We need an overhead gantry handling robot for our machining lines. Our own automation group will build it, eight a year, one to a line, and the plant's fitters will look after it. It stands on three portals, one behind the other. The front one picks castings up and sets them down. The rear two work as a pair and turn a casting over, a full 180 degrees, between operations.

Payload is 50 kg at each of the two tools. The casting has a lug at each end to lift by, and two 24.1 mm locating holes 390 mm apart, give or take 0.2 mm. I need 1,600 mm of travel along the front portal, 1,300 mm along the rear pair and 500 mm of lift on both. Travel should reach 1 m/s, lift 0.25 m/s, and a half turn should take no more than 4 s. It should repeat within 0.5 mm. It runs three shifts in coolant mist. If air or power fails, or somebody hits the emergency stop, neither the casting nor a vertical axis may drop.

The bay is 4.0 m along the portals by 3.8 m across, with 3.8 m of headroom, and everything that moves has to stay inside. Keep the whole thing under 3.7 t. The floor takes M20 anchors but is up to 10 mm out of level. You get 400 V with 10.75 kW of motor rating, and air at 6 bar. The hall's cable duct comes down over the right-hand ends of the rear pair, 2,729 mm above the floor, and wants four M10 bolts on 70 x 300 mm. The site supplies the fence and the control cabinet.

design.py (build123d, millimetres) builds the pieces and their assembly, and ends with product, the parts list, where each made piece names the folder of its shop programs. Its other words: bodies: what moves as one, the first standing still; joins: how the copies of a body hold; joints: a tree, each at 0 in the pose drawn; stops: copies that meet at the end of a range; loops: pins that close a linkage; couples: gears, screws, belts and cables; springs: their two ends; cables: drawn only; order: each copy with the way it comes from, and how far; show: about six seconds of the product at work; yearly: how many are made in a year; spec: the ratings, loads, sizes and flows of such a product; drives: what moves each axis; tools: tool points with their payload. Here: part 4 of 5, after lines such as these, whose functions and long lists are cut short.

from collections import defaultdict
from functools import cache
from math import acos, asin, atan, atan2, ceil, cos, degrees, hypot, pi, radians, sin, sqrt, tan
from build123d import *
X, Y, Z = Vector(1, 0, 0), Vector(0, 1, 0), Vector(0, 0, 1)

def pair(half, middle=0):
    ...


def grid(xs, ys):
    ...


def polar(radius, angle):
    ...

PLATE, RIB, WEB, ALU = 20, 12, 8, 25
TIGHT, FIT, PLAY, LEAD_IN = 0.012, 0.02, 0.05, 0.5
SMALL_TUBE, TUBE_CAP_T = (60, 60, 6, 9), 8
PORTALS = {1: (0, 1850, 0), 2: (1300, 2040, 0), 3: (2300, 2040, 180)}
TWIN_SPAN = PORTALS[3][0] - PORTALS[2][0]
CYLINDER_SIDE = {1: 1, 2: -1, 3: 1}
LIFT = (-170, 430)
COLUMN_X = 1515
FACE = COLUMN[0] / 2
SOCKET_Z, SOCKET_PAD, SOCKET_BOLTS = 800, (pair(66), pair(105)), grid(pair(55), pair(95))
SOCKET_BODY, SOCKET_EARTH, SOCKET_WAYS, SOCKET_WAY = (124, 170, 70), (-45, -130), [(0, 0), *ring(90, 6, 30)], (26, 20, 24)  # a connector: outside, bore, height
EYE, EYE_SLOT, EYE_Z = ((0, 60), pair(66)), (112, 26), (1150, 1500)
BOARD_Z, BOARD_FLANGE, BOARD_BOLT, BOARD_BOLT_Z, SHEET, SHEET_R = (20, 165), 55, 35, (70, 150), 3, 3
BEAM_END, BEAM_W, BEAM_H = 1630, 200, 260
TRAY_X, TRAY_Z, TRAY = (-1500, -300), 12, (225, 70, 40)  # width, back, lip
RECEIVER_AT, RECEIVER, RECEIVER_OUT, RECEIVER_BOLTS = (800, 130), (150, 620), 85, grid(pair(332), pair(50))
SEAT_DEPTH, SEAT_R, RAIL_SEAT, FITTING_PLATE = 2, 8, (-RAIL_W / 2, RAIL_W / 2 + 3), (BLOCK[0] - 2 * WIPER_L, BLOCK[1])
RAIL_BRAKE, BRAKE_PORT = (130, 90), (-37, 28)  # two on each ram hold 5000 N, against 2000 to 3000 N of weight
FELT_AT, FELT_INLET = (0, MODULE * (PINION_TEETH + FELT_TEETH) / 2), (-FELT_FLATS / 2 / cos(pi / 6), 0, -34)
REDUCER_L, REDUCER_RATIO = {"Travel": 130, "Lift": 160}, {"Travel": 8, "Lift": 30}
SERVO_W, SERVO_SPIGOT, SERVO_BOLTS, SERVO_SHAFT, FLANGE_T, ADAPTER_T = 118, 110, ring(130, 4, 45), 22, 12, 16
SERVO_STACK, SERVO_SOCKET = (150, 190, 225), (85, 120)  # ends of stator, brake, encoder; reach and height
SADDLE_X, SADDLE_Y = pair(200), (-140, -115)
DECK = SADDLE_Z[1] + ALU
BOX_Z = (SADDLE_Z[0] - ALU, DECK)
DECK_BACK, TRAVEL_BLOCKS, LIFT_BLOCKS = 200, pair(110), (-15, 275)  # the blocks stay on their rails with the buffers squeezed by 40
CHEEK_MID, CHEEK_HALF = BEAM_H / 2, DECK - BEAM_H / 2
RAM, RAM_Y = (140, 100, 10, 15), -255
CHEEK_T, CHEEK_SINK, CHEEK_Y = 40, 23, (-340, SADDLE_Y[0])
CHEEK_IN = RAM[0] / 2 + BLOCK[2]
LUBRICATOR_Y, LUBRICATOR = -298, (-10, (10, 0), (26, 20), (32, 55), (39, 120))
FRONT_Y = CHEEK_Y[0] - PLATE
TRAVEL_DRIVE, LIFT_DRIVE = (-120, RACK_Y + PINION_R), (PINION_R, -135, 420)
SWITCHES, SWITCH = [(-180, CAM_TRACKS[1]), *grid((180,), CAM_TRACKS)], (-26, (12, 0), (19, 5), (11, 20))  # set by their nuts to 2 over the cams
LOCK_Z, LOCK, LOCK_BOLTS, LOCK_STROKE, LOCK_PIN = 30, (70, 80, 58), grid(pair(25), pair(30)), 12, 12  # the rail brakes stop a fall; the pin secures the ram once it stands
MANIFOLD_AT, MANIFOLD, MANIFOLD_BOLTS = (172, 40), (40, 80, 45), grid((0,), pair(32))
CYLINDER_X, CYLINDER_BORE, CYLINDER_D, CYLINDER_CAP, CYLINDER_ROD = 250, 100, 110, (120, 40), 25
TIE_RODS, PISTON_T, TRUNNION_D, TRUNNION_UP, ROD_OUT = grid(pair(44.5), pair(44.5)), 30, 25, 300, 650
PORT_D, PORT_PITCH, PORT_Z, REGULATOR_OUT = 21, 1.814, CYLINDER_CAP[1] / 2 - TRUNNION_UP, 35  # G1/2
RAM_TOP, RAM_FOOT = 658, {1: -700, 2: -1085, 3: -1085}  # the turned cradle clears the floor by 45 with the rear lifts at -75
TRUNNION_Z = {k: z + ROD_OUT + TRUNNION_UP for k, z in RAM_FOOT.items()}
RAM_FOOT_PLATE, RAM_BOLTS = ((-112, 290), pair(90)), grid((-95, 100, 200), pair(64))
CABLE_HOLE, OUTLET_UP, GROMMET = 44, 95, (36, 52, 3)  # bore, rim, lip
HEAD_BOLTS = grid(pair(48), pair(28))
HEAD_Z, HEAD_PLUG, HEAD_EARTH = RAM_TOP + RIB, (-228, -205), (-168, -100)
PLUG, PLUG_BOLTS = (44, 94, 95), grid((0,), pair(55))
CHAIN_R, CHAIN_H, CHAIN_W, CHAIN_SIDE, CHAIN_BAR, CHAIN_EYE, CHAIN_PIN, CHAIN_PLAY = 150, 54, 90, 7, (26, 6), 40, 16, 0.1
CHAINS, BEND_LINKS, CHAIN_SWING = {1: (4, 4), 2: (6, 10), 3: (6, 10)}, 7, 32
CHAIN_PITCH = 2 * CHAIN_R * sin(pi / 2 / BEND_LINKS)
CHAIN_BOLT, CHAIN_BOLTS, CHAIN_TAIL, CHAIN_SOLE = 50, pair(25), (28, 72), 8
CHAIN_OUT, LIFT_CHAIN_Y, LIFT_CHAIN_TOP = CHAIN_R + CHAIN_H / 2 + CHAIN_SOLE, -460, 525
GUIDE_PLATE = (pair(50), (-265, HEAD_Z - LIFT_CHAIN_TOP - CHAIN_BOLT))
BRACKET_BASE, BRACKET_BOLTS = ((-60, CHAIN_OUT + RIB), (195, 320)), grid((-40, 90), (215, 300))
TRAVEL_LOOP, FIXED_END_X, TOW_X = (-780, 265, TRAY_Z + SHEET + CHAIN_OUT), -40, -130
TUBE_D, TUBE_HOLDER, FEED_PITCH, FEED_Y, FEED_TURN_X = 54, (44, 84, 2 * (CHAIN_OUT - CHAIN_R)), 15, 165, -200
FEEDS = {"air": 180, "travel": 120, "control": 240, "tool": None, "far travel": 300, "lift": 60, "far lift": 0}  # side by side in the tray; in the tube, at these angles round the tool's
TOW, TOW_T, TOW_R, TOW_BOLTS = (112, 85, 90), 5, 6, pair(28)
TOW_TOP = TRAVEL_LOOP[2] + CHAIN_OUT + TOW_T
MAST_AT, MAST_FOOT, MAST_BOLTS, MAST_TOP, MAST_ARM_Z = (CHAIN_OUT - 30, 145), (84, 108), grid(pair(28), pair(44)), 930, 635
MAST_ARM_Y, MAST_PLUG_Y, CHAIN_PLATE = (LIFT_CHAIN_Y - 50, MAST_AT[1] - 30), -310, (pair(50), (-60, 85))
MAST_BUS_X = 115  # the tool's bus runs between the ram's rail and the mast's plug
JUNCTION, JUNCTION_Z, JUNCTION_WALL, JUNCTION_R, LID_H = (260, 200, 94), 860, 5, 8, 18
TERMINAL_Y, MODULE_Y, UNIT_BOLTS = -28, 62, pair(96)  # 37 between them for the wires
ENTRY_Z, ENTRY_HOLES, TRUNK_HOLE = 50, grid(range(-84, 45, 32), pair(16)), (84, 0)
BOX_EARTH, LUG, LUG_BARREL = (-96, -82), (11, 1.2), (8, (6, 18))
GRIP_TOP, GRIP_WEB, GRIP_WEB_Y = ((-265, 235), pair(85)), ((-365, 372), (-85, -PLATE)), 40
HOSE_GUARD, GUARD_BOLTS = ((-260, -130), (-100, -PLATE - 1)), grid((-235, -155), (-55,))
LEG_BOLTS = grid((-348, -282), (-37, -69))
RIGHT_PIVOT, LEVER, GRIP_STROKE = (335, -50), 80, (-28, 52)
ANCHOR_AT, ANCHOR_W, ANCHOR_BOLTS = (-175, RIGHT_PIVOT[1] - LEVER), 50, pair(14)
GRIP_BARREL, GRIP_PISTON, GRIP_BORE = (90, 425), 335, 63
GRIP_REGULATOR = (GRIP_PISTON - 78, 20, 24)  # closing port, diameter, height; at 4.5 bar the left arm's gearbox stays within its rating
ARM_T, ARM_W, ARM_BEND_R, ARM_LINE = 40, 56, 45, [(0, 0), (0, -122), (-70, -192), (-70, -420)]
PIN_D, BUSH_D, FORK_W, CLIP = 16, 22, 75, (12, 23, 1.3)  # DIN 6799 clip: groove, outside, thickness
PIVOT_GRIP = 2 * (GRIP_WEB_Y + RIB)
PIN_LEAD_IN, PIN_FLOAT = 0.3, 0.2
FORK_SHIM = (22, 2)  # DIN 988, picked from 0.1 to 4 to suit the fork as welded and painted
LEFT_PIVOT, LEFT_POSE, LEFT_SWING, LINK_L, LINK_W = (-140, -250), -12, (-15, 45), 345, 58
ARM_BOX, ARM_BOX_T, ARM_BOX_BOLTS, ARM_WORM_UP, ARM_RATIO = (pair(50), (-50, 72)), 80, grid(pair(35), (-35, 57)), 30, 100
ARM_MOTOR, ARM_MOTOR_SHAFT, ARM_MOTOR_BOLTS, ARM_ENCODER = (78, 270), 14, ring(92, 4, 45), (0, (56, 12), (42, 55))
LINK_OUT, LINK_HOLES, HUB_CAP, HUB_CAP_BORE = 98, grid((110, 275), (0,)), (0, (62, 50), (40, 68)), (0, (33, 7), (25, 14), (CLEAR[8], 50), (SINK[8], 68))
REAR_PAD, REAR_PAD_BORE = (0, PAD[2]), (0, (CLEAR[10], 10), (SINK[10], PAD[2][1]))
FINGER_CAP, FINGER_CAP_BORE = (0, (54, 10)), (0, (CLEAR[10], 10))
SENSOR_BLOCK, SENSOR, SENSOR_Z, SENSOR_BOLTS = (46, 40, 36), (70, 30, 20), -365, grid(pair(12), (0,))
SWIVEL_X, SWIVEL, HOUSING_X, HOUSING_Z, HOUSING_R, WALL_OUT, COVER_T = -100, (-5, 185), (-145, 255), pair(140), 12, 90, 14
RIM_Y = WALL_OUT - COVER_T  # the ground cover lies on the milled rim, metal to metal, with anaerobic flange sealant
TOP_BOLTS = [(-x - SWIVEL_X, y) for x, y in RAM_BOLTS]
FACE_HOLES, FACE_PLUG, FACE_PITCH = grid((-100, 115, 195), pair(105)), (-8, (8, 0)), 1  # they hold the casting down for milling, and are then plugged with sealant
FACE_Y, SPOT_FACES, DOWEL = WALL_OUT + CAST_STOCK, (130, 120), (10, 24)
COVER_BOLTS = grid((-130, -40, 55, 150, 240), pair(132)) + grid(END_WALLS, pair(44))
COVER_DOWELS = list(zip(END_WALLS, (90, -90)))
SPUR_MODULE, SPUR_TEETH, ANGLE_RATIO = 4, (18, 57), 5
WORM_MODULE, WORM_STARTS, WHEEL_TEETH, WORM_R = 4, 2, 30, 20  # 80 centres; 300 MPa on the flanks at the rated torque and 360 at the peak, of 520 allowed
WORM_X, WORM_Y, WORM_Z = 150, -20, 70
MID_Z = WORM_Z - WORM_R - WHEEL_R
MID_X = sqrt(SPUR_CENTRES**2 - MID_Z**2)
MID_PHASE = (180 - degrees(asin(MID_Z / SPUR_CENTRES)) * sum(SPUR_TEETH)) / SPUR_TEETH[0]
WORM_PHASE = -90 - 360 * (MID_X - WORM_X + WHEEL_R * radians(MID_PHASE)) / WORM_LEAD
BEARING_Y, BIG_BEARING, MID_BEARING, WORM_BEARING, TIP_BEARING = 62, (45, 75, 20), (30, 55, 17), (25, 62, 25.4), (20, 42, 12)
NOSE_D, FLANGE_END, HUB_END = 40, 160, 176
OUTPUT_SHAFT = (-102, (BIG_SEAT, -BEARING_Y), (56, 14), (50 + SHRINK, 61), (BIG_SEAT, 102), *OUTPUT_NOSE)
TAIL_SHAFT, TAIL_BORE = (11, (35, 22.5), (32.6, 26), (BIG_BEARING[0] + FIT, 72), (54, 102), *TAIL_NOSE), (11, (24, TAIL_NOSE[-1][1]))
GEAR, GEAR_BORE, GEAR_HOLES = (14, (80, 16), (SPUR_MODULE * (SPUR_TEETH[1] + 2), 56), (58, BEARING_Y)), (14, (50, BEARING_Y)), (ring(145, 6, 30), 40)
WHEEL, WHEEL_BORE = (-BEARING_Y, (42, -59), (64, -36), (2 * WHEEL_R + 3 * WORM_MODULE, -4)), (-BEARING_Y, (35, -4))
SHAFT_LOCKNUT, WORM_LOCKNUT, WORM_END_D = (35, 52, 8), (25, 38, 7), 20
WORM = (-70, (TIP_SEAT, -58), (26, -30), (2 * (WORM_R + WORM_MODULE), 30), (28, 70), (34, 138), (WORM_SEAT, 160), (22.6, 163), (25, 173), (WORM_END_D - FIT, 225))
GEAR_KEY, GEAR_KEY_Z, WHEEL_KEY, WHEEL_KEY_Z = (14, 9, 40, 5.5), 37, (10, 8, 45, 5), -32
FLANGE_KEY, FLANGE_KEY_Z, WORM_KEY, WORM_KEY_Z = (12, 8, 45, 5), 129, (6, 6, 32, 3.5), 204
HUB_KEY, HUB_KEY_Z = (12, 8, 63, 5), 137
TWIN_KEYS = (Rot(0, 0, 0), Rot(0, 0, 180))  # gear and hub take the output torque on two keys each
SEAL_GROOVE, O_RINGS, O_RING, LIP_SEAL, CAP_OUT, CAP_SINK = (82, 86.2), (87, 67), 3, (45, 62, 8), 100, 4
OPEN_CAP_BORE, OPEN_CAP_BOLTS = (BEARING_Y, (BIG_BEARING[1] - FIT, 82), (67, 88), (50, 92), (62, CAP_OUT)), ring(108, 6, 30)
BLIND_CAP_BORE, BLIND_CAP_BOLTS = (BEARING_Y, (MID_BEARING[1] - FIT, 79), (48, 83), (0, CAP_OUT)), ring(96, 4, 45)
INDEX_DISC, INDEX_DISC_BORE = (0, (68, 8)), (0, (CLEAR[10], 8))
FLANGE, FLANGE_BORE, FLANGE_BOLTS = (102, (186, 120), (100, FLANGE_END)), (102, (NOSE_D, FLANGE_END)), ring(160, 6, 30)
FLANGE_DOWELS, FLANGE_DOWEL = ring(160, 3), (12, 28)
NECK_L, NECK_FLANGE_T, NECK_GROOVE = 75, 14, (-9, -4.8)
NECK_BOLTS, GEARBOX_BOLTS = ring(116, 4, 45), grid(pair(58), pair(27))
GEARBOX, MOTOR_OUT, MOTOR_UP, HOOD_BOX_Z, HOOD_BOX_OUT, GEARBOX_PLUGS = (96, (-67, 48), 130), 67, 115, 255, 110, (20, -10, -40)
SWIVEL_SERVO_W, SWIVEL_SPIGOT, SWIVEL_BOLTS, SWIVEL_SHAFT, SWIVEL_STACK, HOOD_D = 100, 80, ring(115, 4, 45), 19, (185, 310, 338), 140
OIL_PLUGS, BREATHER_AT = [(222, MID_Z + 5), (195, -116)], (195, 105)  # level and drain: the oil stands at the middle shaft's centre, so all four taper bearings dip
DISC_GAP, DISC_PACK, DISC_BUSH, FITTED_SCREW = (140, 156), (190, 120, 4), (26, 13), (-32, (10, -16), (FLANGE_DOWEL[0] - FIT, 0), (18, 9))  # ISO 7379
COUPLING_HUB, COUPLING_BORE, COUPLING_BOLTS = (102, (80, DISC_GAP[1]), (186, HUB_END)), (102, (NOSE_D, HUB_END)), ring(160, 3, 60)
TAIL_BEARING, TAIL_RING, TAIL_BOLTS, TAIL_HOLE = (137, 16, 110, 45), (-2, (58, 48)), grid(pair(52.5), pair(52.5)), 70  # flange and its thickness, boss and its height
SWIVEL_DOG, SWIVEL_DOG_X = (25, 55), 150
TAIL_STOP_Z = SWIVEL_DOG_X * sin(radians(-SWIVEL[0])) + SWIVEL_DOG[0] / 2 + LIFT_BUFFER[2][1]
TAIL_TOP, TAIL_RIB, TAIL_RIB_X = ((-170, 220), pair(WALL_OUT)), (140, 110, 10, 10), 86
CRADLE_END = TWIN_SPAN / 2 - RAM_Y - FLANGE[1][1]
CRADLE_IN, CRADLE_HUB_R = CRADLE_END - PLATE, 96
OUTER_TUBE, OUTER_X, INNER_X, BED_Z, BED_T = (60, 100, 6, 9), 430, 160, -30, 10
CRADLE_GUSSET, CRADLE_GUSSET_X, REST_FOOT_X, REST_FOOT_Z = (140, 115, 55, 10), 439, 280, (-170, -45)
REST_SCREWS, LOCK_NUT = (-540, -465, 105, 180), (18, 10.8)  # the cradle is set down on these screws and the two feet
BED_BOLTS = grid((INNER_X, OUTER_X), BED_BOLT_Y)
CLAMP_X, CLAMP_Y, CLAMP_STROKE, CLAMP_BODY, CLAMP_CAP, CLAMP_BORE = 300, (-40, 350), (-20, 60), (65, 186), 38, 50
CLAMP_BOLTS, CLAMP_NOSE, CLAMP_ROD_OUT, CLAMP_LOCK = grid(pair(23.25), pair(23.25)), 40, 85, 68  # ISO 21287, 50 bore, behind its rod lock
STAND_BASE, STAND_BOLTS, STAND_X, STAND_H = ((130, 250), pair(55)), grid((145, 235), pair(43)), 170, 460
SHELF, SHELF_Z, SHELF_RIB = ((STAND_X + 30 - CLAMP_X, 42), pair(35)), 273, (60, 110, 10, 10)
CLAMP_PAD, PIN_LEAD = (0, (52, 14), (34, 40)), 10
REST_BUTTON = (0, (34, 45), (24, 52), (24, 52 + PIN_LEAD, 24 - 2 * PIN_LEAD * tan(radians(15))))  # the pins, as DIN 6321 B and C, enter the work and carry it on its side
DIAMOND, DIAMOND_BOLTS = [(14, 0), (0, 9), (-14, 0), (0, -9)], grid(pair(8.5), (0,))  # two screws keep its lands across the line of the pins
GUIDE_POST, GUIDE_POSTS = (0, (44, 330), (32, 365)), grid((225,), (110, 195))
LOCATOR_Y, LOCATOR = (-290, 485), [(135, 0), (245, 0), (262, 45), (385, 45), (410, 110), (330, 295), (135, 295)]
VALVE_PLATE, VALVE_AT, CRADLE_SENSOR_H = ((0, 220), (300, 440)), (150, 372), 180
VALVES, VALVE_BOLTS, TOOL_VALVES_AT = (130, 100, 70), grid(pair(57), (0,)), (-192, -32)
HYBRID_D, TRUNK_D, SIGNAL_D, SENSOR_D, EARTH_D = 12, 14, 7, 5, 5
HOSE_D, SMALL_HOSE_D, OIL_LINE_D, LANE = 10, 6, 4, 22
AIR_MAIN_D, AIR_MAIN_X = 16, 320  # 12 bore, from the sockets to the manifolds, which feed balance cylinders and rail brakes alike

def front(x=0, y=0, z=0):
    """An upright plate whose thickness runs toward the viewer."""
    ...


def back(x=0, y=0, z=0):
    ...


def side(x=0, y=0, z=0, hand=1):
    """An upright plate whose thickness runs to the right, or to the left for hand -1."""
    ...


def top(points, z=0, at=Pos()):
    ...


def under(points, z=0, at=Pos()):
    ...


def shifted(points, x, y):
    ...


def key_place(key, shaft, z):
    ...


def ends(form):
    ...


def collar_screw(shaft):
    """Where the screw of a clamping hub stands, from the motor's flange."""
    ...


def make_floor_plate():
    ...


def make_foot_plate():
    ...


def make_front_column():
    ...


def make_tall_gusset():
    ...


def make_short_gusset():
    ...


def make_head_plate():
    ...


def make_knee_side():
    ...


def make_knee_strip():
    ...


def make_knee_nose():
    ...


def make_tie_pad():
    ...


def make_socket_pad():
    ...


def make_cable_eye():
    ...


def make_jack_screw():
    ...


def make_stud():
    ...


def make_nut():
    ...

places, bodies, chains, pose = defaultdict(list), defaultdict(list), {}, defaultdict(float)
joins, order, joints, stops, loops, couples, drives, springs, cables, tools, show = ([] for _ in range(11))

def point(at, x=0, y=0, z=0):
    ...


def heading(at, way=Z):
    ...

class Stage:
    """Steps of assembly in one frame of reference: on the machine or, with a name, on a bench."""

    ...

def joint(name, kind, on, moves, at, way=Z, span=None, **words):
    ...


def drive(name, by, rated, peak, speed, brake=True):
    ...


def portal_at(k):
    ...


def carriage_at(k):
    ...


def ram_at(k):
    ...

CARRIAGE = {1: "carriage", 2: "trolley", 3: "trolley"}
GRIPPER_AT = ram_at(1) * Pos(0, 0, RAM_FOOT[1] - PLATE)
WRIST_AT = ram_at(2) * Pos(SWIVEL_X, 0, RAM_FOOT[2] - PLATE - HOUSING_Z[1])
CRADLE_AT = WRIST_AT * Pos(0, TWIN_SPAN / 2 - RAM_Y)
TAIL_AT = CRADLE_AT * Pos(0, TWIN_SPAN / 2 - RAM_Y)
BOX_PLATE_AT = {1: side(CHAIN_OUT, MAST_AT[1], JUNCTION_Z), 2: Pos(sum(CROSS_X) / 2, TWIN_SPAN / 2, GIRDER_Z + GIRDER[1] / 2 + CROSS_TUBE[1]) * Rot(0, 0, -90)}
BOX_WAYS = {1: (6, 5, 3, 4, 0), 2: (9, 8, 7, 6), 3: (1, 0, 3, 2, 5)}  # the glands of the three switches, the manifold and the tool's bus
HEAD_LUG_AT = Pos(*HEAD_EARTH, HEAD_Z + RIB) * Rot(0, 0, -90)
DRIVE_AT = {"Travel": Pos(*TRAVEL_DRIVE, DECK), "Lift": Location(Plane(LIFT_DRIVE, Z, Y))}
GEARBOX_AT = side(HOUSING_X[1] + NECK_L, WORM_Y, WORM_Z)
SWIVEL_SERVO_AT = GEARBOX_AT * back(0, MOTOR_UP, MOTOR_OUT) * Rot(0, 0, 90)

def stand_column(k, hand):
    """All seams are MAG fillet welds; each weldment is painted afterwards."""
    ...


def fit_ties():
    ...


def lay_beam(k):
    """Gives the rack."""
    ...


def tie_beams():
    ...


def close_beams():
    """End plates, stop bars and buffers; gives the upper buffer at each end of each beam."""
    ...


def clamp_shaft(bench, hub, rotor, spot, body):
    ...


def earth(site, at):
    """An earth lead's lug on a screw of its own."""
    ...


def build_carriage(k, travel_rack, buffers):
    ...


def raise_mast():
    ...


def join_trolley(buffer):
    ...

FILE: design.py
def chain_angle(k, pin, lift=0):
    """How far a chain is bent at a pin, with its ram at that height."""
    start = CHAINS[k][0] - lift / 2 / CHAIN_PITCH
    return 180 / BEND_LINKS * max(0, min(pin + 0.5, start + BEND_LINKS) - max(pin - 0.5, start))


def hang_chain(site, k):
    fixed, moving = CHAINS[k]
    at = front(0, LIFT_CHAIN_Y, LIFT_CHAIN_TOP - moving * CHAIN_PITCH)
    pins = [Vector(CHAIN_R, CHAIN_PITCH * n) for n in range(fixed, 0, -1)]
    pins += [Vector(polar(CHAIN_R, -180 * n / BEND_LINKS)) for n in range(BEND_LINKS)]
    pins += [Vector(-CHAIN_R, CHAIN_PITCH * n) for n in range(moving + 1)]
    *hinges, closing = (n for n in range(len(pins)) if abs(chain_angle(k, n, LIFT[0]) - chain_angle(k, n, LIFT[1])) > PLAY)
    links = [("Chain bracket", at * Pos(pins[0]) * Rot(0, 0, 90), site.body)]
    for n, (a, b) in enumerate(zip(pins, pins[1:])):
        before, spot = links[-1][2], at * Pos(a) * Rot(0, 0, degrees(atan2((b - a).Y, (b - a).X)))
        body = f"chain {k}, pin {n}" if n in hinges else f"ram {k}" if n == closing else before
        if n in hinges:
            joint(body, "hinge", before, body, site.at * spot, -Z, pair(CHAIN_SWING, -chain_angle(k, n)), limp=True)
        elif n == closing:
            loops.append({"between": [before, body], "at": point(site.at * spot), "axis": heading(site.at * spot)})
        links.append(("Outer link" if n % 2 else "Inner link", spot, body))
    links.append(("Chain bracket", at * Pos(pins[-1]) * Rot(0, 180, 90), body))
    chains[k] = (hinges, [(body, site.at * spot) for _, spot, body in links])
    site.unit(links, -Z if k == 1 else -Y, 400)
    for _, spot, body in (links[0], links[-1]):
        site.screw(6, 20, [spot * front(CHAIN_BOLT, CHAIN_R - CHAIN_OUT - RIB, z) for z in CHAIN_BOLTS], body=body)


def fit_energy_tube(site):
    site.put("Tow bracket", Location(Plane((TOW_X, DECK_BACK, TOW_TOP), Y, -X)), Y)
    site.screw(6, 16, [back(TOW_X + x, DECK_BACK + TOW_T, DECK - ALU / 2) for x in TOW_BOLTS], "Button")
    lower, upper = Pos(FIXED_END_X, TRAVEL_LOOP[1], TRAY_Z + SHEET), Pos(TOW_X, TRAVEL_LOOP[1], TOW_TOP - TOW_T) * Rot(180, 0, 0)
    for spot, body, grip in ((lower, "frame", SHEET), (upper, site.body, TOW_T)):
        site.put("Tube holder", spot, body=body, travel=60, then=[200 * Y])
        site.screw(6, 12, under(grid((0,), CHAIN_BOLTS), -grip, spot), "Button", body)


def fit_chains(k):
    ram = f"ram {k}"
    site, bench, lane = Stage(ram, ram_at(k)), Stage(ram, ram_at(k), f"ram head {k}"), LIFT_CHAIN_Y - RAM_Y
    edge = -CHAIN_OUT - RIB
    head = bench.put("Ram head", Pos(0, 0, HEAD_Z))
    guide = bench.put("Guide plate", side(edge, lane, LIFT_CHAIN_TOP + CHAIN_BOLT), -Z, [head])
    bench.put("Head web", front(edge, lane + GUIDE_PLATE[0][1] + WEB, HEAD_Z), -Z, [head, guide])
    site.take(bench, Z, 400)
    site.screw(8, 25, top(HEAD_BOLTS, HEAD_Z + RIB))
    site.put("Head grommet", Pos(0, 0, HEAD_Z + RIB), to=[head], by="press")
    site.put("Plug", Pos(*HEAD_PLUG, HEAD_Z + RIB))
    site.screw(6, 16, top(PLUG_BOLTS, WEB, Pos(*HEAD_PLUG, HEAD_Z + RIB)))
    earth(site, HEAD_LUG_AT)
    site = Stage(CARRIAGE[k], carriage_at(k))
    if k > 1:
        bench = Stage(site.body, site.at, f"chain bracket {k}")
        base = bench.put("Bracket base", front(0, FRONT_Y))
        bench.put("Bracket arm", side(CHAIN_OUT, LIFT_CHAIN_Y), -Y, [base])
        site.take(bench, -Y)
        site.screw(8, 30, top(BRACKET_BOLTS, RIB, front(0, FRONT_Y)))
    hang_chain(site, k)
    if k < 3:
        fit_energy_tube(site)


def pin_joint(bench, piece, grip, x, z, body, shim=0):
    at = back(x, -grip / 2, z)
    pin = bench.put(piece, at, -Y, body=body)
    if shim:
        bench.put("Fork shim", at * Pos(0, 0, grip))
    bench.put("Clip", at * Pos(0, 0, grip + shim + PIN_FLOAT) * Rot(0, 0, -90), -Z, [pin], "snap", body, 30)


def hang_gripper():
    site, bench = Stage("ram 1", GRIPPER_AT), Stage("ram 1", GRIPPER_AT, "gripper")
    plate = bench.put("Gripper top", Pos(0, 0, -PLATE))
    bench.put("Gripper web", [front(0, -GRIP_WEB_Y), front(0, GRIP_WEB_Y + RIB)], -Z, [plate])
    bench.put("Hose guard", front(0, -GRIP_WEB_Y - RIB))
    bench.screw(6, 16, top(GUARD_BOLTS, WEB, front(0, -GRIP_WEB_Y - RIB)), "Button")
    (ax, az), (px, pz) = ANCHOR_AT, RIGHT_PIVOT
    anchor = bench.put("Rod anchor", front(ax, ARM_T / 2, az), -Z)
    bench.screw(8, 25, top(shifted(grid(ANCHOR_BOLTS, (0,)), ax, 0), -9))
    bench.put("Plain bush", front(ax, 0, az), to=[anchor], by="press")

    right, arm_at = Stage("right arm", GRIPPER_AT, "right arm"), front(px, ARM_T / 2, pz)
    arm = right.put("Right arm", arm_at)
    for spot, piece in ((front(px, 0, pz), "Collar bush"), (back(px, 0, pz), "Collar bush"), (front(px, 0, az), "Plain bush")):
        right.put(piece, spot, to=[arm], by="press")
    right.put("Grip pad", top(ARM_LINE[-1:], ARM_T, arm_at))
    right.put("Rear pad", under(ARM_LINE[-1:], 0, arm_at))
    right.screw(10, 35, under(ARM_LINE[-1:], -REAR_PAD_BORE[1][1], arm_at))
    block = Location(Plane((px + ARM_LINE[-1][0] + ARM_W / 2, 0, pz + SENSOR_Z), Z, X))
    right.put("Sensor block", block)
    right.put("Part sensor", block * Pos(0, 0, SENSOR_BLOCK[2]))
    right.screw(5, 65, top(SENSOR_BOLTS, SENSOR_BLOCK[2] + SENSOR[2], block))
    rod, barrel = bench.unit([("Grip rod", side(ax, 0, az), "grip rod"), ("Grip barrel", side(ax, 0, az), "grip barrel")], -Z)
    pin_joint(bench, "Clevis pin", FORK_W, ax, az, "grip rod")
    bench.take(right, X)
    bench.put("Fork shim", [back(px, -GRIP_WEB_Y, pz), front(px, GRIP_WEB_Y, pz)], X)
    pin_joint(bench, "Pivot pin", PIVOT_GRIP, px, pz, None, FORK_SHIM[1])
    pin_joint(bench, "Clevis pin", FORK_W, px, az, "grip barrel")
    joint("right arm", "hinge", "ram 1", "right arm", GRIPPER_AT * front(px, 0, pz), span=(-21, 41))
    joint("grip rod", "hinge", "ram 1", "grip rod", GRIPPER_AT * front(ax, 0, az), span=(-1, 3))
    joint("grip", "slide", "grip rod", "grip barrel", GRIPPER_AT * side(ax + GRIP_BARREL[0], 0, az), span=GRIP_STROKE)
    loops.append({"between": ["grip barrel", "right arm"], "at": point(GRIPPER_AT, px, 0, az), "axis": list(Y)})
    stops.extend({"joint": "grip", "at": end, "between": [barrel, rod]} for end in GRIP_STROKE)
    drive("grip", [rod, barrel], 1260, 1870, 80)  # it closes at 4.5 bar and opens at 6

    leg = front(0, -GRIP_WEB_Y - RIB)
    box = leg * Pos(*LEFT_PIVOT, PLATE)
    shaft, inlet = box * Rot(0, 0, LEFT_POSE - 90), box * side(ARM_BOX[0][1], ARM_WORM_UP, ARM_BOX_T / 2)
    bench.put("Gripper leg", leg)
    bench.screw(10, 30, top(LEG_BOLTS, PLATE, leg))
    _, output, hub = bench.unit([("Arm gearbox case", box, None), ("Arm gearbox output", shaft, "left arm"), ("Arm gearbox input", inlet, "arm rotor")])
    bench.screw(8, 35, under(ARM_BOX_BOLTS, -PLATE, box))
    stator, rotor, _ = bench.unit([("Arm stator", inlet, None), ("Arm rotor", inlet, "arm rotor"), ("Arm encoder", inlet * Pos(0, 0, ARM_MOTOR[1]), None)])
    clamp_shaft(bench, hub, rotor, inlet * collar_screw(ARM_MOTOR_SHAFT), "arm rotor")
    bench.screw(5, 16, top(ARM_MOTOR_BOLTS, WEB, inlet))
    bench.body = "left arm"
    bench.put("Left arm", shaft * Pos(0, 0, LINK_OUT))
    bench.put("Hub cap", shaft * Pos(0, 0, LINK_OUT + PLATE))
    bench.screw(8, 50, [shaft * Pos(0, 0, LINK_OUT + PLATE + HUB_CAP_BORE[-2][1])])
    finger = bench.put("Finger", under([(LINK_L, 0)], LINK_OUT, shaft)[0])
    bench.put("Finger cap", shaft * Pos(LINK_L, 0, LINK_OUT + PLATE))
    bench.screw(10, 35, [shaft * Pos(LINK_L, 0, LINK_OUT + PLATE + ends(FINGER_CAP)[1])])
    joint("left arm", "hinge", "ram 1", "left arm", GRIPPER_AT * box * Pos(0, 0, ARM_BOX_T / 2), span=LEFT_SWING)
    joint("arm rotor", "hinge", "ram 1", "arm rotor", GRIPPER_AT * inlet)
    couples.append({"follows": "arm rotor", "drive": "left arm", "ratio": ARM_RATIO, "between": [hub, output], "unit": True})
    drive("left arm", [stator, rotor], 130, 200, 180)  # 2.39 N m x 100 x 0.55
    tools.append({"on": finger, "at": point(GRIPPER_AT * shaft, LINK_L, 0, -GRIP_WEB_Y - RIB - PLATE), "payload_kg": 50})
    site.take(bench, -Z)
    site.screw(12, 35, top(RAM_BOLTS, PLATE))
    site.put("Valve terminal", Pos(*TOOL_VALVES_AT))
    site.screw(6, 20, top(VALVE_BOLTS, WEB, Pos(*TOOL_VALVES_AT)))


def press_bearing(bench, piece, at, shaft, housing_body):
    """Gives the outer ring."""
    rings = ("inner", "outer") if piece in ("Worm bearing", "Tip bearing") else ("cone", "cup")
    inner, outer = bench.unit([(f"{piece} {rings[0]}", at, None), (f"{piece} {rings[1]}", at, housing_body)])
    joins.append([inner, shaft, "press"])
    return outer


def close_bore(bench, at, cup, blind=False):
    cap_bench = Stage(bench.body, bench.at * at, f"cap over {cup}")
    cap = cap_bench.put("Blind cap" if blind else "Open cap")
    cap_bench.put("Small shim" if blind else "Large shim", Pos(0, 0, WALL_OUT), -Z)
    cap_bench.put("Small O ring" if blind else "Large O ring", Pos(0, 0, sum(SEAL_GROOVE) / 2), -Z)
    if not blind:
        cap_bench.put("Lip seal", Pos(0, 0, CAP_OUT - LIP_SEAL[2]), to=[cap], by="press")
    joins.append([cup, cap, "press"])
    bench.take(cap_bench, heading(at))
    bench.screw(6, 12, top(BLIND_CAP_BOLTS if blind else OPEN_CAP_BOLTS, CAP_OUT - CAP_SINK, at), "Button")

def hang_wrist():
    site, bench, faces = Stage("ram 2", WRIST_AT), Stage("ram 2", WRIST_AT, "wrist"), (back(), front())
    worm_at, neck, mid = side(WORM_X, WORM_Y, WORM_Z) * Rot(0, 0, WORM_PHASE), side(HOUSING_X[1], WORM_Y, WORM_Z), Pos(MID_X, 0, MID_Z)
    housing = bench.put("Wrist housing", front())
    bench.put("Face plug", top(FACE_HOLES, WALL_OUT, front()))
    sleeve = Stage("ram 2", WRIST_AT * neck, "neck")
    sleeve.put("Neck")
    sleeve.put("Small O ring", Pos(0, 0, sum(NECK_GROOVE) / 2), -Z)
    bench.take(sleeve, X)
    bench.screw(8, 20, top(NECK_BOLTS, RIB, neck))
    fast = Stage("worm", WRIST_AT * worm_at, "worm")
    worm, bearing_z = fast.put("Worm"), WORM[5][1]
    press_bearing(fast, "Worm bearing", Pos(0, 0, bearing_z), worm, "ram 2")  # the gearbox's spigot clamps its outer ring in the neck
    fast.put("Worm locknut", Pos(0, 0, bearing_z + WORM_BEARING[2]))
    fast.put("Worm key", key_place(WORM_KEY, WORM_END_D, WORM_KEY_Z))
    press_bearing(fast, "Tip bearing", Pos(0, 0, WORM[1][1]) * Rot(180, 0, 0), worm, "ram 2")
    bench.take(fast, X, 260)
    middle, turned = Stage("middle shaft", WRIST_AT, "middle shaft"), mid * back() * Rot(0, 0, MID_PHASE)
    pinion = middle.put("Pinion shaft", turned)
    middle.put("Wheel key", turned * key_place(WHEEL_KEY, WHEEL_BORE[1][0], WHEEL_KEY_Z))
    wheel = middle.put("Worm wheel", turned, -Y, [pinion], "press")
    mid_cups = [press_bearing(middle, "Middle bearing", mid * face * Pos(0, 0, BEARING_Y), pinion, "ram 2") for face in faces]
    bench.take(middle, -Z, 8, then=[5 * Y, -4 * Z, 200 * Y])  # the wheel passes under the worm and is lifted into mesh
    slow = Stage("cradle", WRIST_AT, "output shaft")
    shaft = slow.put("Output shaft", back())
    for at in TWIN_KEYS:
        slow.put("Gear key", back() * at * key_place(GEAR_KEY, GEAR_BORE[1][0], GEAR_KEY_Z))
    gear = slow.put("Spur gear", back(), to=[shaft], by="press")
    cups = [press_bearing(slow, "Swivel bearing", face * Pos(0, 0, BEARING_Y), shaft, "ram 2") for face in faces]
    bench.take(slow, Y, 300)
    bench.put("Dowel", under(COVER_DOWELS, DOWEL[1] / 2, front(0, RIM_Y)), to=[housing], by="press")
    bench.put("Housing cover", Location(Plane((0, RIM_Y, 0), -X, Y)))
    bench.screw(8, 30, under(COVER_BOLTS, at=front(0, WALL_OUT)))
    bench.put("Oil plug", under(OIL_PLUGS, at=front(0, WALL_OUT)))
    bench.put("Breather", under([BREATHER_AT], at=front(0, WALL_OUT)))
    for face, cup, mid_cup in zip(faces, cups, mid_cups):
        close_bore(bench, face, cup)
        close_bore(bench, mid * face, mid_cup, True)
    bench.put("Index disc", front(0, OUTPUT_SHAFT[0]), body="cradle")
    bench.screw(10, 30, [front(0, OUTPUT_SHAFT[0] - ends(INDEX_DISC)[1])], body="cradle")
    for at in TWIN_KEYS:
        bench.put("Hub key", back() * at * key_place(HUB_KEY, NOSE_D, HUB_KEY_Z), body="cradle")
    servo, inlet = SWIVEL_SERVO_AT, GEARBOX_AT * back(0, MOTOR_UP, MOTOR_OUT)
    _, output, hub = bench.unit([("Angle gearbox case", GEARBOX_AT, None), ("Angle gearbox output", GEARBOX_AT * Rot(0, 0, WORM_PHASE), "worm"), ("Angle gearbox input", inlet, "swivel rotor")])
    bench.screw(8, 25, top(GEARBOX_BOLTS, FLANGE_T, GEARBOX_AT))
    stator, rotor, _, _ = bench.unit([("Swivel stator", servo, None), ("Swivel rotor", servo, "swivel rotor"), ("Swivel brake", servo, None), ("Swivel encoder", servo, None)])
    clamp_shaft(bench, hub, rotor, inlet * collar_screw(SWIVEL_SHAFT), "swivel rotor")
    bench.put("Cap screw M8x25", top(SWIVEL_BOLTS, FLANGE_T, servo), travel=400)
    site.take(bench, -Z)
    site.screw(12, 35, top(TOP_BOLTS, HOUSING_Z[1] + PLATE))
    joint("swivel", "hinge", "ram 2", "cradle", WRIST_AT, Y, SWIVEL)
    joint("middle shaft", "hinge", "ram 2", "middle shaft", WRIST_AT * turned)
    joint("worm", "hinge", "ram 2", "worm", fast.at)
    joint("swivel rotor", "hinge", "ram 2", "swivel rotor", WRIST_AT * servo)
    couples.append({"follows": "middle shaft", "drive": "swivel", "ratio": -SPUR_TEETH[1] / SPUR_TEETH[0], "between": [pinion, gear]})
    couples.append({"follows": "worm", "drive": "middle shaft", "ratio": -WHEEL_TEETH / WORM_STARTS, "between": [worm, wheel]})
    couples.append({"follows": "swivel rotor", "drive": "worm", "ratio": ANGLE_RATIO, "between": [hub, output], "unit": True})
    drive("swivel", [stator, rotor], 550, 800, 76)  # 3.2 N m x 237.5 x 0.73; the amplifier limits the peak


def hang_cradle():
    site, bench, bed_top = Stage("cradle", CRADLE_AT), Stage("cradle", CRADLE_AT, "cradle"), BED_Z + BED_T
    outer = bench.put("Outer tube", front(OUTER_X, 0, BED_Z - OUTER_TUBE[1] / 2))
    arms = []
    for end in (-1, 1):
        arms.append(bench.put("Cradle arm", front(0, CRADLE_END if end > 0 else -CRADLE_IN), Y * end, [outer]))
        bench.put("Cradle gusset", side(CRADLE_GUSSET_X + RIB * (end > 0), end * CRADLE_IN, BED_Z, -end), Z, [outer, arms[-1]])
        foot_at = Pos(REST_FOOT_X, end * (CRADLE_IN - SMALL_TUBE[1] / 2), REST_FOOT_Z[0])
        foot = bench.put("Rest foot", foot_at, -Z, arms[-1:])
        bench.put("Tube cap", foot_at * Rot(180, 0, 0), to=[foot])
    bench.put("Inner tube", front(INNER_X, 0, BED_Z - SMALL_TUBE[1] / 2), Z, arms)
    dog = bench.put("Swivel dog", back(SWIVEL_DOG_X, CRADLE_END), to=arms[1:])
    wrist = back(0, RAM_Y - TWIN_SPAN / 2)
    bench.put("Disc pack", wrist)
    bench.put("Fitted screw", under(FLANGE_DOWELS, DISC_GAP[0] - PLATE, wrist))
    bench.put("Coupling hub", wrist)
    bench.put("Fitted screw", top(COUPLING_BOLTS, HUB_END, wrist))
    bench.put("Lock nut", under(grid((OUTER_X,), REST_SCREWS), BED_Z - OUTER_TUBE[1]))
    bench.put("Jack screw", under(grid((OUTER_X,), REST_SCREWS), REST_FOOT_Z[0]))
    site.take(bench, Y, 100)
    site.put("Shaft locknut", wrist * Pos(0, 0, HUB_END))

    tail, wall_y, ceiling = Stage("ram 3", TAIL_AT, "tail bearing"), PLATE - WALL_OUT, HOUSING_Z[1] - PLATE
    plate = tail.put("Tail top", Pos(0, 0, ceiling))
    wall = tail.put("Tail wall", front(0, wall_y), -Z, [plate])
    tail.put("Tail rib", [side(x + RIB / 2, wall_y, ceiling) * Rot(180, 0, 0) for x in pair(TAIL_RIB_X)], Y, [plate, wall])
    buffers = tail.put("Swivel buffer", under(grid(pair(-SWIVEL_DOG_X), (wall_y - PLATE / 2,)), TAIL_STOP_Z))
    stops.extend({"joint": "swivel", "at": end, "between": [dog, buffer]} for end, buffer in zip(SWIVEL, buffers))
    _, inner = tail.unit([("Tail bearing housing", back(0, wall_y), None), ("Tail bearing inner", back(0, wall_y), "cradle")])
    tail.screw(12, 35, top(TAIL_BOLTS, TAIL_BEARING[1], back(0, wall_y)))
    tail.body = "cradle"
    shaft = tail.put("Tail shaft", front(), to=[inner], by="press")
    tail.put("Shaft locknut", back(0, wall_y + TAIL_RING[1][1]))
    tail.put("Flange key", front() * key_place(FLANGE_KEY, NOSE_D, FLANGE_KEY_Z))
    flange = tail.put("Swivel flange", front())
    tail.put("Flange dowel", top(FLANGE_DOWELS, FLANGE[1][1] - FLANGE_DOWEL[1] / 2, front()), to=[flange], by="press")
    tail.put("Shaft locknut", front(0, -FLANGE_END))
    for face, z in zip((under, top), ends(TAIL_SHAFT)):
        tail.put("Shaft grommet", face([(0, 0)], z, front()), to=[shaft], by="press")
    site.take(tail, Y, 300)
    site.screw(10, 35, top(FLANGE_BOLTS, at=front(0, CRADLE_IN)), then=[-350 * Z])
    Stage("ram 3", TAIL_AT).screw(12, 35, top(TOP_BOLTS, HOUSING_Z[1] + PLATE))
    loops.append({"between": ["cradle", "ram 3"], "at": point(TAIL_AT), "axis": list(Y)})

    outward = [800 * X, -3000 * Y]
    bed = site.put("Bed", Pos(0, 0, BED_Z), travel=125, then=outward)
    site.screw(6, 20, top(BED_BOLTS, bed_top), then=outward)
    round_at, diamond_at = grid((CLAMP_X,), CLAMP_Y)
    site.put("Guide post", top(GUIDE_POSTS, bed_top))
    site.put("Rest button", Pos(*round_at, bed_top))
    site.screw(10, 30, under([*GUIDE_POSTS, round_at], BED_Z))
    site.put("Diamond button", Pos(*diamond_at, bed_top))
    site.screw(8, 25, under(shifted(DIAMOND_BOLTS, *diamond_at), BED_Z))
    for n, y in enumerate(LOCATOR_Y, 1):
        locator = Stage("cradle", CRADLE_AT * Pos(0, y, bed_top), f"end locator {n}")
        base = locator.put("Dark stand base" if n == 2 else "Stand base")
        locator.put("Dark end locator" if n == 2 else "End locator", front(0, PLATE / 2, RIB), Z, [base])
        site.take(locator, Z, 120, then=outward)
        site.screw(8, 20, top(shifted(STAND_BOLTS, 0, y), bed_top + RIB), then=[70 * Z, *outward])
    for n, y in enumerate(CLAMP_Y, 1):
        name, dark = f"clamp {n}", n == 2
        stand, cylinder = Stage("cradle", CRADLE_AT * Pos(0, y), f"stand of {name}"), Pos(CLAMP_X, 0, SHELF_Z + RIB)
        base = stand.put("Dark stand base" if dark else "Stand base", Pos(0, 0, bed_top))
        tube = stand.put("Dark stand tube" if dark else "Stand tube", Pos(STAND_X, 0, bed_top + RIB), to=[base])
        crown = Pos(STAND_X, 0, bed_top + RIB + STAND_H)
        stand.put("Dark tube cap" if dark else "Tube cap", crown, to=[tube])
        shelf = stand.put("Dark shelf" if dark else "Shelf", Pos(CLAMP_X, 0, SHELF_Z), X, [tube])
        stand.put("Dark shelf rib" if dark else "Shelf rib", back(STAND_X + SMALL_TUBE[0] / 2, -RIB / 2, SHELF_Z), to=[tube, shelf])
        if dark:
            plate = side(STAND_X - WEB / 2, SMALL_TUBE[1] / 2)
            stand.put("Valve plate", plate, Y, [tube])
            stand.put("Valve terminal", plate * Pos(*VALVE_AT, WEB))
            stand.screw(6, 16, top(shifted(VALVE_BOLTS, *VALVE_AT), 2 * WEB, plate))
        stand.put("Cradle sensor" if dark else "Check valve", crown * Pos(0, 0, TUBE_CAP_T))
        barrel, rod = stand.unit([("Clamp barrel", cylinder, None), ("Clamp rod", cylinder, name)])
        stand.screw(8, 25, under(CLAMP_BOLTS, -RIB, cylinder))
        stand.put("Clamp pad", cylinder * Pos(0, 0, -CLAMP_ROD_OUT - ends(CLAMP_PAD)[1]), -Z, body=name, travel=50)
        site.take(stand, Z, 80, then=outward)
        site.screw(8, 20, top(shifted(STAND_BOLTS, 0, y), bed_top + RIB))
        joint(name, "slide", "cradle", name, stand.at * cylinder, -Z, CLAMP_STROKE)
        stops.extend({"joint": name, "at": end, "between": [rod, barrel]} for end in CLAMP_STROKE)
        drive(name, [barrel, rod], 1060, 1180, 160)  # 50 bore at 6 bar; its brake is the rod lock, which a spring sets when air or power fails
    tools.append({"on": bed, "at": point(CRADLE_AT, CLAMP_X, 0, bed_top + ends(REST_BUTTON)[1]), "payload_kg": 50})


def assemble():
    for k in PORTALS:
        for hand in (-1, 1):
            stand_column(k, hand)
    fit_ties()
    racks = {k: lay_beam(k) for k in PORTALS}
    tie_beams()
    buffers = close_beams()
    for k in PORTALS:
        build_carriage(k, racks[k], buffers)
    raise_mast()
    join_trolley(buffers[2, 1])
    for k in PORTALS:
        fit_chains(k)
    hang_gripper()
    hang_wrist()
    hang_cradle()



GREY_CABLE, BLACK_CABLE, HOSE = "light grey rubber", "black rubber", "#9fb4c4 plastic"
EARTH_WIRE = "#9ab52a plastic"


def on(body, at, *corners):
    """Corners (x, y, z, and a bend radius if it is given) of a cable's way on one body."""
    return [(body, Vector(point(at, *corner[:3])), corner[3:]) for corner in corners]


def lay(diameter, finish, way):
    """A cable along straight runs, with a bend at each corner."""
    runs = [b[1] - a[1] for a, b in zip(way, way[1:])]
    through = [(*way[0][:2], runs[0])]
    for (body, corner, radius), come, go in zip(way[1:], runs, runs[1:]):
        reach = min((radius[0] if radius else 5 * diameter) * tan(radians(come.get_angle(go)) / 2), come.length / 2, go.length / 2)
        for spot, run in ((corner - come.normalized() * reach, come), (corner + go.normalized() * reach, go)):
            if (spot - through[-1][1]).length > 1:
                through.append((body, spot, run))
    through.append((*way[-1][:2], runs[-1]))
    cables.append({"d": diameter, "finish": finish, "through": [[body, [round(v, 1) for v in spot], [round(v, 3) for v in run.normalized()]] for body, spot, run in through]})


def from_box(k, hole, out):
    """From a terminal, through a gland, to so far outside the junction box."""
    k, (x, z) = min(k, 2), hole
    return on(CARRIAGE[k], carriage_at(k) * BOX_PLATE_AT[k] * Pos(x, 0, WEB + ENTRY_Z + z), (0, TERMINAL_Y - 25, 0), (0, -JUNCTION[1] / 2 - out, 0))


def through_chain(k, lane):
    """From the fixed bracket, link by link, to the moving one."""
    fixed, *links, moving = chains[k][1]
    way = on(*fixed, (CHAIN_TAIL[1], 0, -lane)) + [on(*link, (0, 0, -lane, CHAIN_R))[0] for link in links]
    return way + on(*moving, (0, 0, lane), (CHAIN_TAIL[1], 0, lane))


def through_tube(k, aside=0, outward=0):
    """From the holder in the tray to the one on the carriage."""
    (x, y, z), at, end, r = TRAVEL_LOOP, carriage_at(k) * Pos(0, aside), TUBE_HOLDER[0] / 2, CHAIN_R + outward
    lower = on("frame", at, (FIXED_END_X + end, y, z - r), (x - r, y, z - r, r), (x - r, y, z + r, r))
    return lower + on(CARRIAGE[k], at, (TOW_X + end, y, z + r))


def feed(k, name):
    """A line from the socket on the left column, along the tray and through the energy tube; gives its way, and the y and z at which it comes out."""
    beam, lane = portal_at(k), FEED_PITCH * (list(FEEDS).index(name) - len(FEEDS) // 2)
    aside, outward = (0, 0) if FEEDS[name] is None else polar(FEED_PITCH, FEEDS[name])
    y, (low, high), floor = TRAVEL_LOOP[1] + aside, pair(CHAIN_R + outward, TRAVEL_LOOP[2]), TRAVEL_LOOP[2] - CHAIN_R
    riser, tray_y, start = -COLUMN_X - FACE - EYE[0][1] / 2 - TUBE_CAP_T, FEED_Y - lane, SOCKET_Z + SOCKET_BODY[1] / 2 - PORTALS[k][1]
    way = on("frame", beam, (riser, -lane, start), (riser, -lane, lane - 150), (riser, tray_y, lane - 150, 5 * TRUNK_D), (riser, tray_y, floor))
    if name == "air":
        tank_x, tank_y, tank_z = RECEIVER_AT[0] - RECEIVER[1] / 2, BEAM_W / 2 + RECEIVER_OUT, RECEIVER_AT[1]
        lay(AIR_MAIN_D, HOSE, way + on("frame", beam, (-550, tray_y, floor), (-330, tray_y, tank_z - 12), (tank_x, tray_y, tank_z - 12)))
        way = on("frame", beam, (tank_x, tank_y, tank_z + 12), (250, tank_y, tank_z + 12), (-175, y - 12, tank_z), (-280, y - 8, low))
    else:
        way += on("frame", beam, (FEED_TURN_X + lane, tray_y, floor), (FEED_TURN_X + lane, y, low))
    return way + through_tube(k, aside, outward), y, high


def earth_lead(body, at, lug, terminal_y):
    (x, y), (_, (barrel, end)) = lug, LUG_BARREL
    z = (barrel + LUG[1]) / 2
    lay(EARTH_D, EARTH_WIRE, on(body, at, (x + end, y, z), (x + 60, y, z), (x + 60, terminal_y, 22)))


def feed_portal(k):
    """The energy tube, and the lines that end at box and manifold."""
    at, body = carriage_at(k), CARRIAGE[k]
    lay(TUBE_D, "black plastic", through_tube(k))
    earth_lead("frame", side(-COLUMN_X - FACE - RIB, PORTALS[k][0], SOCKET_Z, -1), SOCKET_EARTH, -SOCKET_BODY[1] / 2)
    earth_lead(body, at * BOX_PLATE_AT[k] * Pos(0, 0, WEB + RIB), BOX_EARTH, TERMINAL_Y - 25)
    way, y, z = feed(k, "control")
    rise = on(body, at, (243, y, z), (243, y, 500)) if k == 1 else on(body, at, (130, y, z), (300, y, z - 25), (370, 416, 448))
    lay(TRUNK_D, BLACK_CABLE, way + rise + from_box(k, TRUNK_HOLE, 110 if k == 1 else 50)[::-1])
    way, y, z = feed(k, "air")
    lay(AIR_MAIN_D, HOSE, way + on(body, at, (120, y, z), (AIR_MAIN_X, 190, z), (AIR_MAIN_X, MANIFOLD_AT[1], z), (MANIFOLD_AT[0] + MANIFOLD[0] / 2, MANIFOLD_AT[1], z)))


def wire_servos(k):
    """Each hybrid cable runs unbroken from its connector on the column to the motor."""
    at, body = carriage_at(k), CARRIAGE[k]
    for kind, riser in (("Travel", 75), ("Lift", LIFT_DRIVE[0])):
        way, y, z = feed(min(k, 2), "far " * (k == 3) + kind.lower())
        if k == 3:
            way += on(body, carriage_at(2), (-LIFT_DRIVE[0], y, z))
        socket = point(DRIVE_AT[kind], SERVO_SOCKET[0], 0, REDUCER_L[kind] + SERVO_SOCKET[1])
        level = socket[2] + 110 * (kind == "Lift")
        lay(HYBRID_D, BLACK_CABLE, way + on(body, at, (riser, y, z), (riser, y, level), (riser, socket[1], level), socket))


def wire_carriage(k):
    at, body, hand, holes = carriage_at(k), CARRIAGE[k], CYLINDER_SIDE[k], iter(BOX_WAYS[k])

    def reach(z, x):
        """From the box to over the top plate, at that height."""
        hole = ENTRY_HOLES[next(holes)]
        return from_box(k, hole, JUNCTION_Z - JUNCTION[1] / 2 - z) if k == 1 else from_box(k, hole, 70) + on(body, at, (x, 360, z))

    for (x, z), level, out in zip(SWITCHES, (545, 510, 528), (-225, 235, 220)):
        y, over = SADDLE_Y[0] - 13, [(205, -100, level)] * (x < 0)
        lay(SENSOR_D, BLACK_CABLE, reach(level, 215) + on(body, at, *over, (out, -100, level), (out, y, level), (out, y, z), (x + SWITCH[3][0] / 2 * x / abs(x), y, z)))
    (x, y), z = MANIFOLD_AT, DECK + MANIFOLD[2]
    lay(SENSOR_D, BLACK_CABLE, reach(470, 200) + on(body, at, (x + 10, y, 470), (x + 10, y, z)))
    port = hand * (CYLINDER_X + CYLINDER_CAP[0] / 2 + REGULATOR_OUT)
    lay(HOSE_D, BLACK_CABLE, on(body, at, (x, y - 15, z), (x, y - 15, 495), (port, y - 15, 495), (port, RAM_Y, 495), (port, RAM_Y, TRUNNION_Z[k] + PORT_Z + 45)))
    lock_y, brake_y, brake_x = FRONT_Y - 25, RAM_Y + BRAKE_PORT[0], RAM[0] / 2 - SEAT_DEPTH + BRAKE_PORT[1]
    lay(SMALL_HOSE_D, BLACK_CABLE, on(body, at, (x, y + 15, z), (x, y + 15, 425), (325, y + 15, 425), (325, lock_y, 425), (325, lock_y, LOCK_Z), (LOCK[0] / 2, lock_y, LOCK_Z)))
    for s, level, round_ram in ((1, 415, [(x - 14, brake_y)]), (-1, 425, [(x - 14, CHEEK_Y[0]), (-brake_x, CHEEK_Y[0])])):
        corners = [(*corner, level) for corner in [(x - 14, y - 5 * s), *round_ram, (s * brake_x, brake_y)]]
        lay(SMALL_HOSE_D, BLACK_CABLE, on(body, at, (x - 14, y - 5 * s, z), *corners, (s * brake_x, brake_y, CHEEK_MID + RAIL_BRAKE[0] / 2)))
    lift_inlet, travel_inlet = (point(DRIVE_AT[kind] * Pos(*FELT_AT), *FELT_INLET) for kind in ("Lift", "Travel"))
    (riser, y, _), (_, inlet_y, inlet_z), level, edge = lift_inlet, travel_inlet, BOX_Z[0] - 18, SADDLE_X[0] - 10
    over_deck = [(-riser, y, DECK + 20), (edge, 20, DECK + 20), (edge, inlet_y, DECK + 20), (edge, inlet_y, inlet_z), travel_inlet]
    for s, end in ((1, [lift_inlet]), (-1, over_deck)):
        x = s * (CHEEK_IN + CHEEK_T / 2)
        lay(OIL_LINE_D, HOSE, on(body, at, (x, LUBRICATOR_Y + LUBRICATOR[2][0] / 2, level), (x, y, level), (s * riser, y, level), *end))


def from_head_plug(k, drop):
    (x, y), z = HEAD_PLUG, HEAD_Z + RIB + PLUG[2] - drop
    return on(f"ram {k}", ram_at(k), (x, y + PLUG[1] / 2, z), (x, -80, z))


def inside_ram(k, lane):
    """Over the ram's head, down the ram and out at its foot."""
    x, outlet = 11 * lane, RAM_FOOT[k] + OUTLET_UP
    return on(f"ram {k}", ram_at(k), (x, 0, 770 + 15 * lane), (x, 0, outlet), (x, -130, outlet))


def down_ram(k, lane, diameter, finish, start, end, plugged=False):
    """Through the lift chain and, by the plug on the ram's head or past it, to the tool."""
    at, ram, y = ram_at(k), f"ram {k}", LIFT_CHAIN_Y - RAM_Y + lane * LANE
    mouth = [(CHAIN_R, y, 440)] if k > 1 else [(60, y, 750), (60, y, 625), (CHAIN_R + 6, y, 570)]
    way = start + on(CARRIAGE[k], at, *mouth) + through_chain(k, lane * LANE)[k == 1:] + on(ram, at, (-CHAIN_R, y, 860 if plugged else 810))
    if plugged:
        lay(diameter, finish, way + on(ram, at, (HEAD_PLUG[0], y, 860), (HEAD_PLUG[0], y, HEAD_Z + RIB + PLUG[2])))
        earth_lead(ram, at * HEAD_LUG_AT, (0, 0), HEAD_PLUG[0] + PLUG[0] / 2 - HEAD_EARTH[0])
        way = from_head_plug(k, 50)
    lay(diameter, finish, way + inside_ram(k, lane) + end)

def wire_tools():
    at, (x, y), z = carriage_at(1), MANIFOLD_AT, DECK + MANIFOLD[2] - 15
    outlet = ((x, y - 24, z), (x, -100, z))
    plug_near, plug_far = pair(PLUG[1] / 2, MAST_PLUG_Y)
    way, feed_y, feed_z = feed(1, "tool")
    lay(HYBRID_D, GREY_CABLE, way + on("carriage", at, (105, feed_y, feed_z), (105, feed_y, 690), (105, 0, 690), (MAST_AT[0], -180, 720), (MAST_AT[0], plug_far, 720)))
    (valve_x, valve_y), motor_y, motor_z = TOOL_VALVES_AT, -GRIP_WEB_Y - RIB - PLATE - ARM_BOX_T / 2, LEFT_PIVOT[1] + ARM_WORM_UP
    from_plug = on("carriage", at, (MAST_AT[0], plug_near, 740), (MAST_AT[0], LIFT_CHAIN_Y - LANE, 740))
    down_ram(1, -1, HYBRID_D, GREY_CABLE, from_plug, on("ram 1", GRIPPER_AT, (40, -130, -70), (200, motor_y, -95), (200, motor_y, motor_z + 21)), True)
    along_mast = from_box(1, ENTRY_HOLES[BOX_WAYS[1][-1]], 55) + on("carriage", at, (MAST_BUS_X, -60, 715), (MAST_BUS_X, -330, 750), (MAST_BUS_X, LIFT_CHAIN_Y, 750))
    down_ram(1, 0, SIGNAL_D, GREY_CABLE, along_mast, on("ram 1", GRIPPER_AT, (-60, -150, -30), (valve_x + 25, -150, 35), (valve_x + 25, valve_y - VALVES[1] / 2, 35)))
    from_manifold = on("carriage", at, *outlet, (150, -350, z), (70, -350, 750))
    down_ram(1, 1, HOSE_D, HOSE, from_manifold, on("ram 1", GRIPPER_AT, (-40, -175, -50), (valve_x, -175, 35), (valve_x, valve_y - VALVES[1] / 2, 35)))
    air_line, switch_lead = (SMALL_HOSE_D, HOSE), (SENSOR_D, GREY_CABLE)
    rod_lock, closing, opening = GRIP_BARREL[0] + 18, GRIP_REGULATOR[0], GRIP_BARREL[1] - 18
    for n, (port, kind) in enumerate(((rod_lock, air_line), (closing, air_line), (GRIP_PISTON, switch_lead), (opening, air_line))):
        port_x, start_x, behind = ANCHOR_AT[0] + port, valve_x - 40 + 20 * n, 129 - 7 * n
        start = on("ram 1", GRIPPER_AT, (start_x, valve_y + VALVES[1] / 2, 35), (start_x, behind, 35))
        inlet_y = FORK_W / 2 + GRIP_REGULATOR[2] * (port == closing)
        lay(*kind, start + on("grip barrel", GRIPPER_AT, (port_x, behind, ANCHOR_AT[1]), (port_x, inlet_y, ANCHOR_AT[1])))
    sensor_x, sensor_z = RIGHT_PIVOT[0] + ARM_LINE[-1][0] + ARM_W / 2 + SENSOR_BLOCK[2] + SENSOR[2] / 2, RIGHT_PIVOT[1] + SENSOR_Z + SENSOR[0] / 2
    start = on("ram 1", GRIPPER_AT, (valve_x + 40, valve_y + VALVES[1] / 2, 35), (valve_x + 40, 100, 35), (230, 100, -10), (230, 100, -150))
    lay(SENSOR_D, GREY_CABLE, start + on("right arm", GRIPPER_AT, (sensor_x - 20, 45, -250), (sensor_x, 0, -320), (sensor_x, 0, sensor_z)))

    servo = WRIST_AT * SWIVEL_SERVO_AT
    for lane, (out, up) in ((-1, SERVO_SOCKET), (1, (HOOD_BOX_OUT, HOOD_BOX_Z))):
        coil = [(x, -135 + 18 * lane - 5 * n, z, 50) for n, (x, z) in enumerate(((330, 170), (330, 270), (230, 270), (230, 170), (345, 170)))]
        loop = on("ram 2", WRIST_AT, (190, -130 + 18 * lane, 170), *coil) + on("ram 2", servo, (out + 75, 110, up), (out + 75, 0, up), (out, 0, up))
        if lane < 0:
            way, feed_y, feed_z = feed(2, "tool")
            way += on("trolley", carriage_at(2), (370, feed_y, feed_z), (370, 100, 440), (370, LIFT_CHAIN_Y - LANE, 440))
            down_ram(2, lane, HYBRID_D, GREY_CABLE, way, loop, True)
        else:
            lay(SIGNAL_D, GREY_CABLE, from_head_plug(2, 32) + inside_ram(2, lane) + loop)
    at = carriage_at(3)
    across = on("trolley", carriage_at(2), (x, y + 24, z), (x, 140, z), (x, 210, 410), (x, 380, 410))
    lay(AIR_MAIN_D, HOSE, across + on("trolley", at, (x, 300, 410), (x, 140, z), (x, y + 24, z)))
    valve_y, valve_x = CLAMP_Y[1] + SMALL_TUBE[1] / 2 + VALVE_AT[0], STAND_X + WEB / 2
    crown, middle = BED_Z + BED_T + RIB + STAND_H + 40, SHELF_Z + RIB + CLAMP_BODY[1] / 2
    bus = from_box(3, ENTRY_HOLES[BOX_WAYS[3][-1]], 90) + on("trolley", at, (270, 400, 440), (270, LIFT_CHAIN_Y - LANE, 440))
    air = on("trolley", at, *outlet, (250, -260, 440), (250, LIFT_CHAIN_Y + LANE, 440))
    for lane, diameter, finish, start, off in ((-1, SIGNAL_D, GREY_CABLE, bus, 5.5), (1, HOSE_D, HOSE, air, -4)):
        through = on("ram 3", TAIL_AT, (off, 210, 110), (off, 210, 0), (off, 0, 0))
        inlet_y = valve_y + 10 - 10 * lane
        to_valves = ((valve_x + 35, inlet_y, 190), (valve_x + 35, inlet_y, VALVE_AT[1] - VALVES[1] / 2))
        to_check_valve = ((85, 300, 400), (85, CLAMP_Y[0], crown), (STAND_X - 15, CLAMP_Y[0], crown))
        inside = on("cradle", CRADLE_AT, (off, 600, 0), (off, inlet_y, 0), (40, inlet_y, 190), *(to_valves if lane < 0 else to_check_valve))
        down_ram(3, lane, diameter, finish, start, through + inside, lane < 0)
    for n, y in enumerate(CLAMP_Y):
        lock, high = pair((CLAMP_BODY[1] - CLAMP_CAP) / 2, middle)
        for m, (z, kind) in enumerate(((lock, air_line), (SHELF_Z + RIB + CLAMP_LOCK, air_line), (middle + PISTON_T, switch_lead), (high, air_line))):
            start_y, start_z, out = valve_y + 12 - 25 * n, VALVE_AT[1] - 36 + 24 * m, 400 - 15 * n
            lay(*kind, on("cradle", CRADLE_AT, (valve_x + VALVES[2], start_y, start_z), (300, start_y, start_z), (out, start_y, start_z - 90, 70), (out, y, z, 50), (CLAMP_X + CLAMP_BODY[0] / 2, y, z)))
        start_y = valve_y - 30 * n
        way = on("cradle", CRADLE_AT, (valve_x + 40, start_y, VALVE_AT[1] + VALVES[1] / 2), (valve_x + 40, start_y, 590, 70), (250, y, crown), (STAND_X + 15 - 2 * n, y, crown))
        lay(*(switch_lead if n else air_line), way)


# The work cycle


def move(seconds, goal):
    start = {name: pose[name] for name in goal}
    count = max([1] + [ceil(abs(goal[name] - start[name]) / CHAIN_PITCH) for name in goal if name.startswith("lift")])
    for n in range(1, count + 1):
        step = {name: start[name] + (goal[name] - start[name]) * (1 - cos(pi * n / count)) / 2 for name in goal}
        for k, (hinges, links) in chains.items():
            lift = {**pose, **step}.get(f"lift {min(k, 2)}", 0)
            for pin in hinges:
                step[links[pin + 1][0]] = chain_angle(k, pin, lift) - chain_angle(k, pin)
        step = {name: round(value, 2) for name, value in step.items() if abs(value - pose[name]) > 0.01}
        pose.update(step)
        show.append({"move": step, "seconds": round(seconds / count, 2), "steady": count > 1})


def run_cycle():
    move(0.8, {"lift 1": -150, "left arm": -12, "grip": 30, "clamp 1": 55, "clamp 2": 55})
    move(0.7, {"left arm": 25, "grip": -22})
    move(1.8, {"lift 1": 200, "lift 2": 250, "swivel": 60})
    move(2.5, {"travel 1": 950, "travel 2": 850, "swivel": 180})
    move(1.1, {"lift 1": 0, "lift 2": 50})
    move(0.6, {"left arm": 0, "grip": 0})


assemble()
for portal in PORTALS:
    if portal < 3:
        feed_portal(portal)
    wire_servos(portal)
    wire_carriage(portal)
wire_tools()
run_cycle()

if __name__ == "__main__":
    assembly = Compound(children=[
        *[at * make_floor_plate() for at in places["Floor plate"]],  # Floor plate
        *[at * make_jack_screw() for at in places["Jack screw"]],  # Jack screw
        *[at * make_stud() for at in places["Stud"]],  # Stud
        *[at * make_nut() for at in places["Nut"]],  # Nut
        *[at * make_foot_plate() for at in places["Foot plate"]],  # Foot plate
        *[at * make_front_column() for at in places["Front column"]],  # Front column
        *[at * make_tall_gusset() for at in places["Tall gusset"]],  # Tall gusset
        *[at * make_short_gusset() for at in places["Short gusset"]],  # Short gusset
        *[at * make_head_plate() for at in places["Head plate"]],  # Head plate
        *[at * make_knee_nose() for at in places["Knee nose"]],  # Knee nose
        *[at * make_knee_side() for at in places["Knee side"]],  # Knee side
        *[at * make_knee_strip() for at in places["Knee strip"]],  # Knee strip
        *[at * make_tie_pad() for at in places["Tie pad"]],  # Tie pad
        *[at * make_socket_pad() for at in places["Socket pad"]],  # Socket pad
        *[at * make_cable_eye() for at in places["Cable eye"]],  # Cable eye
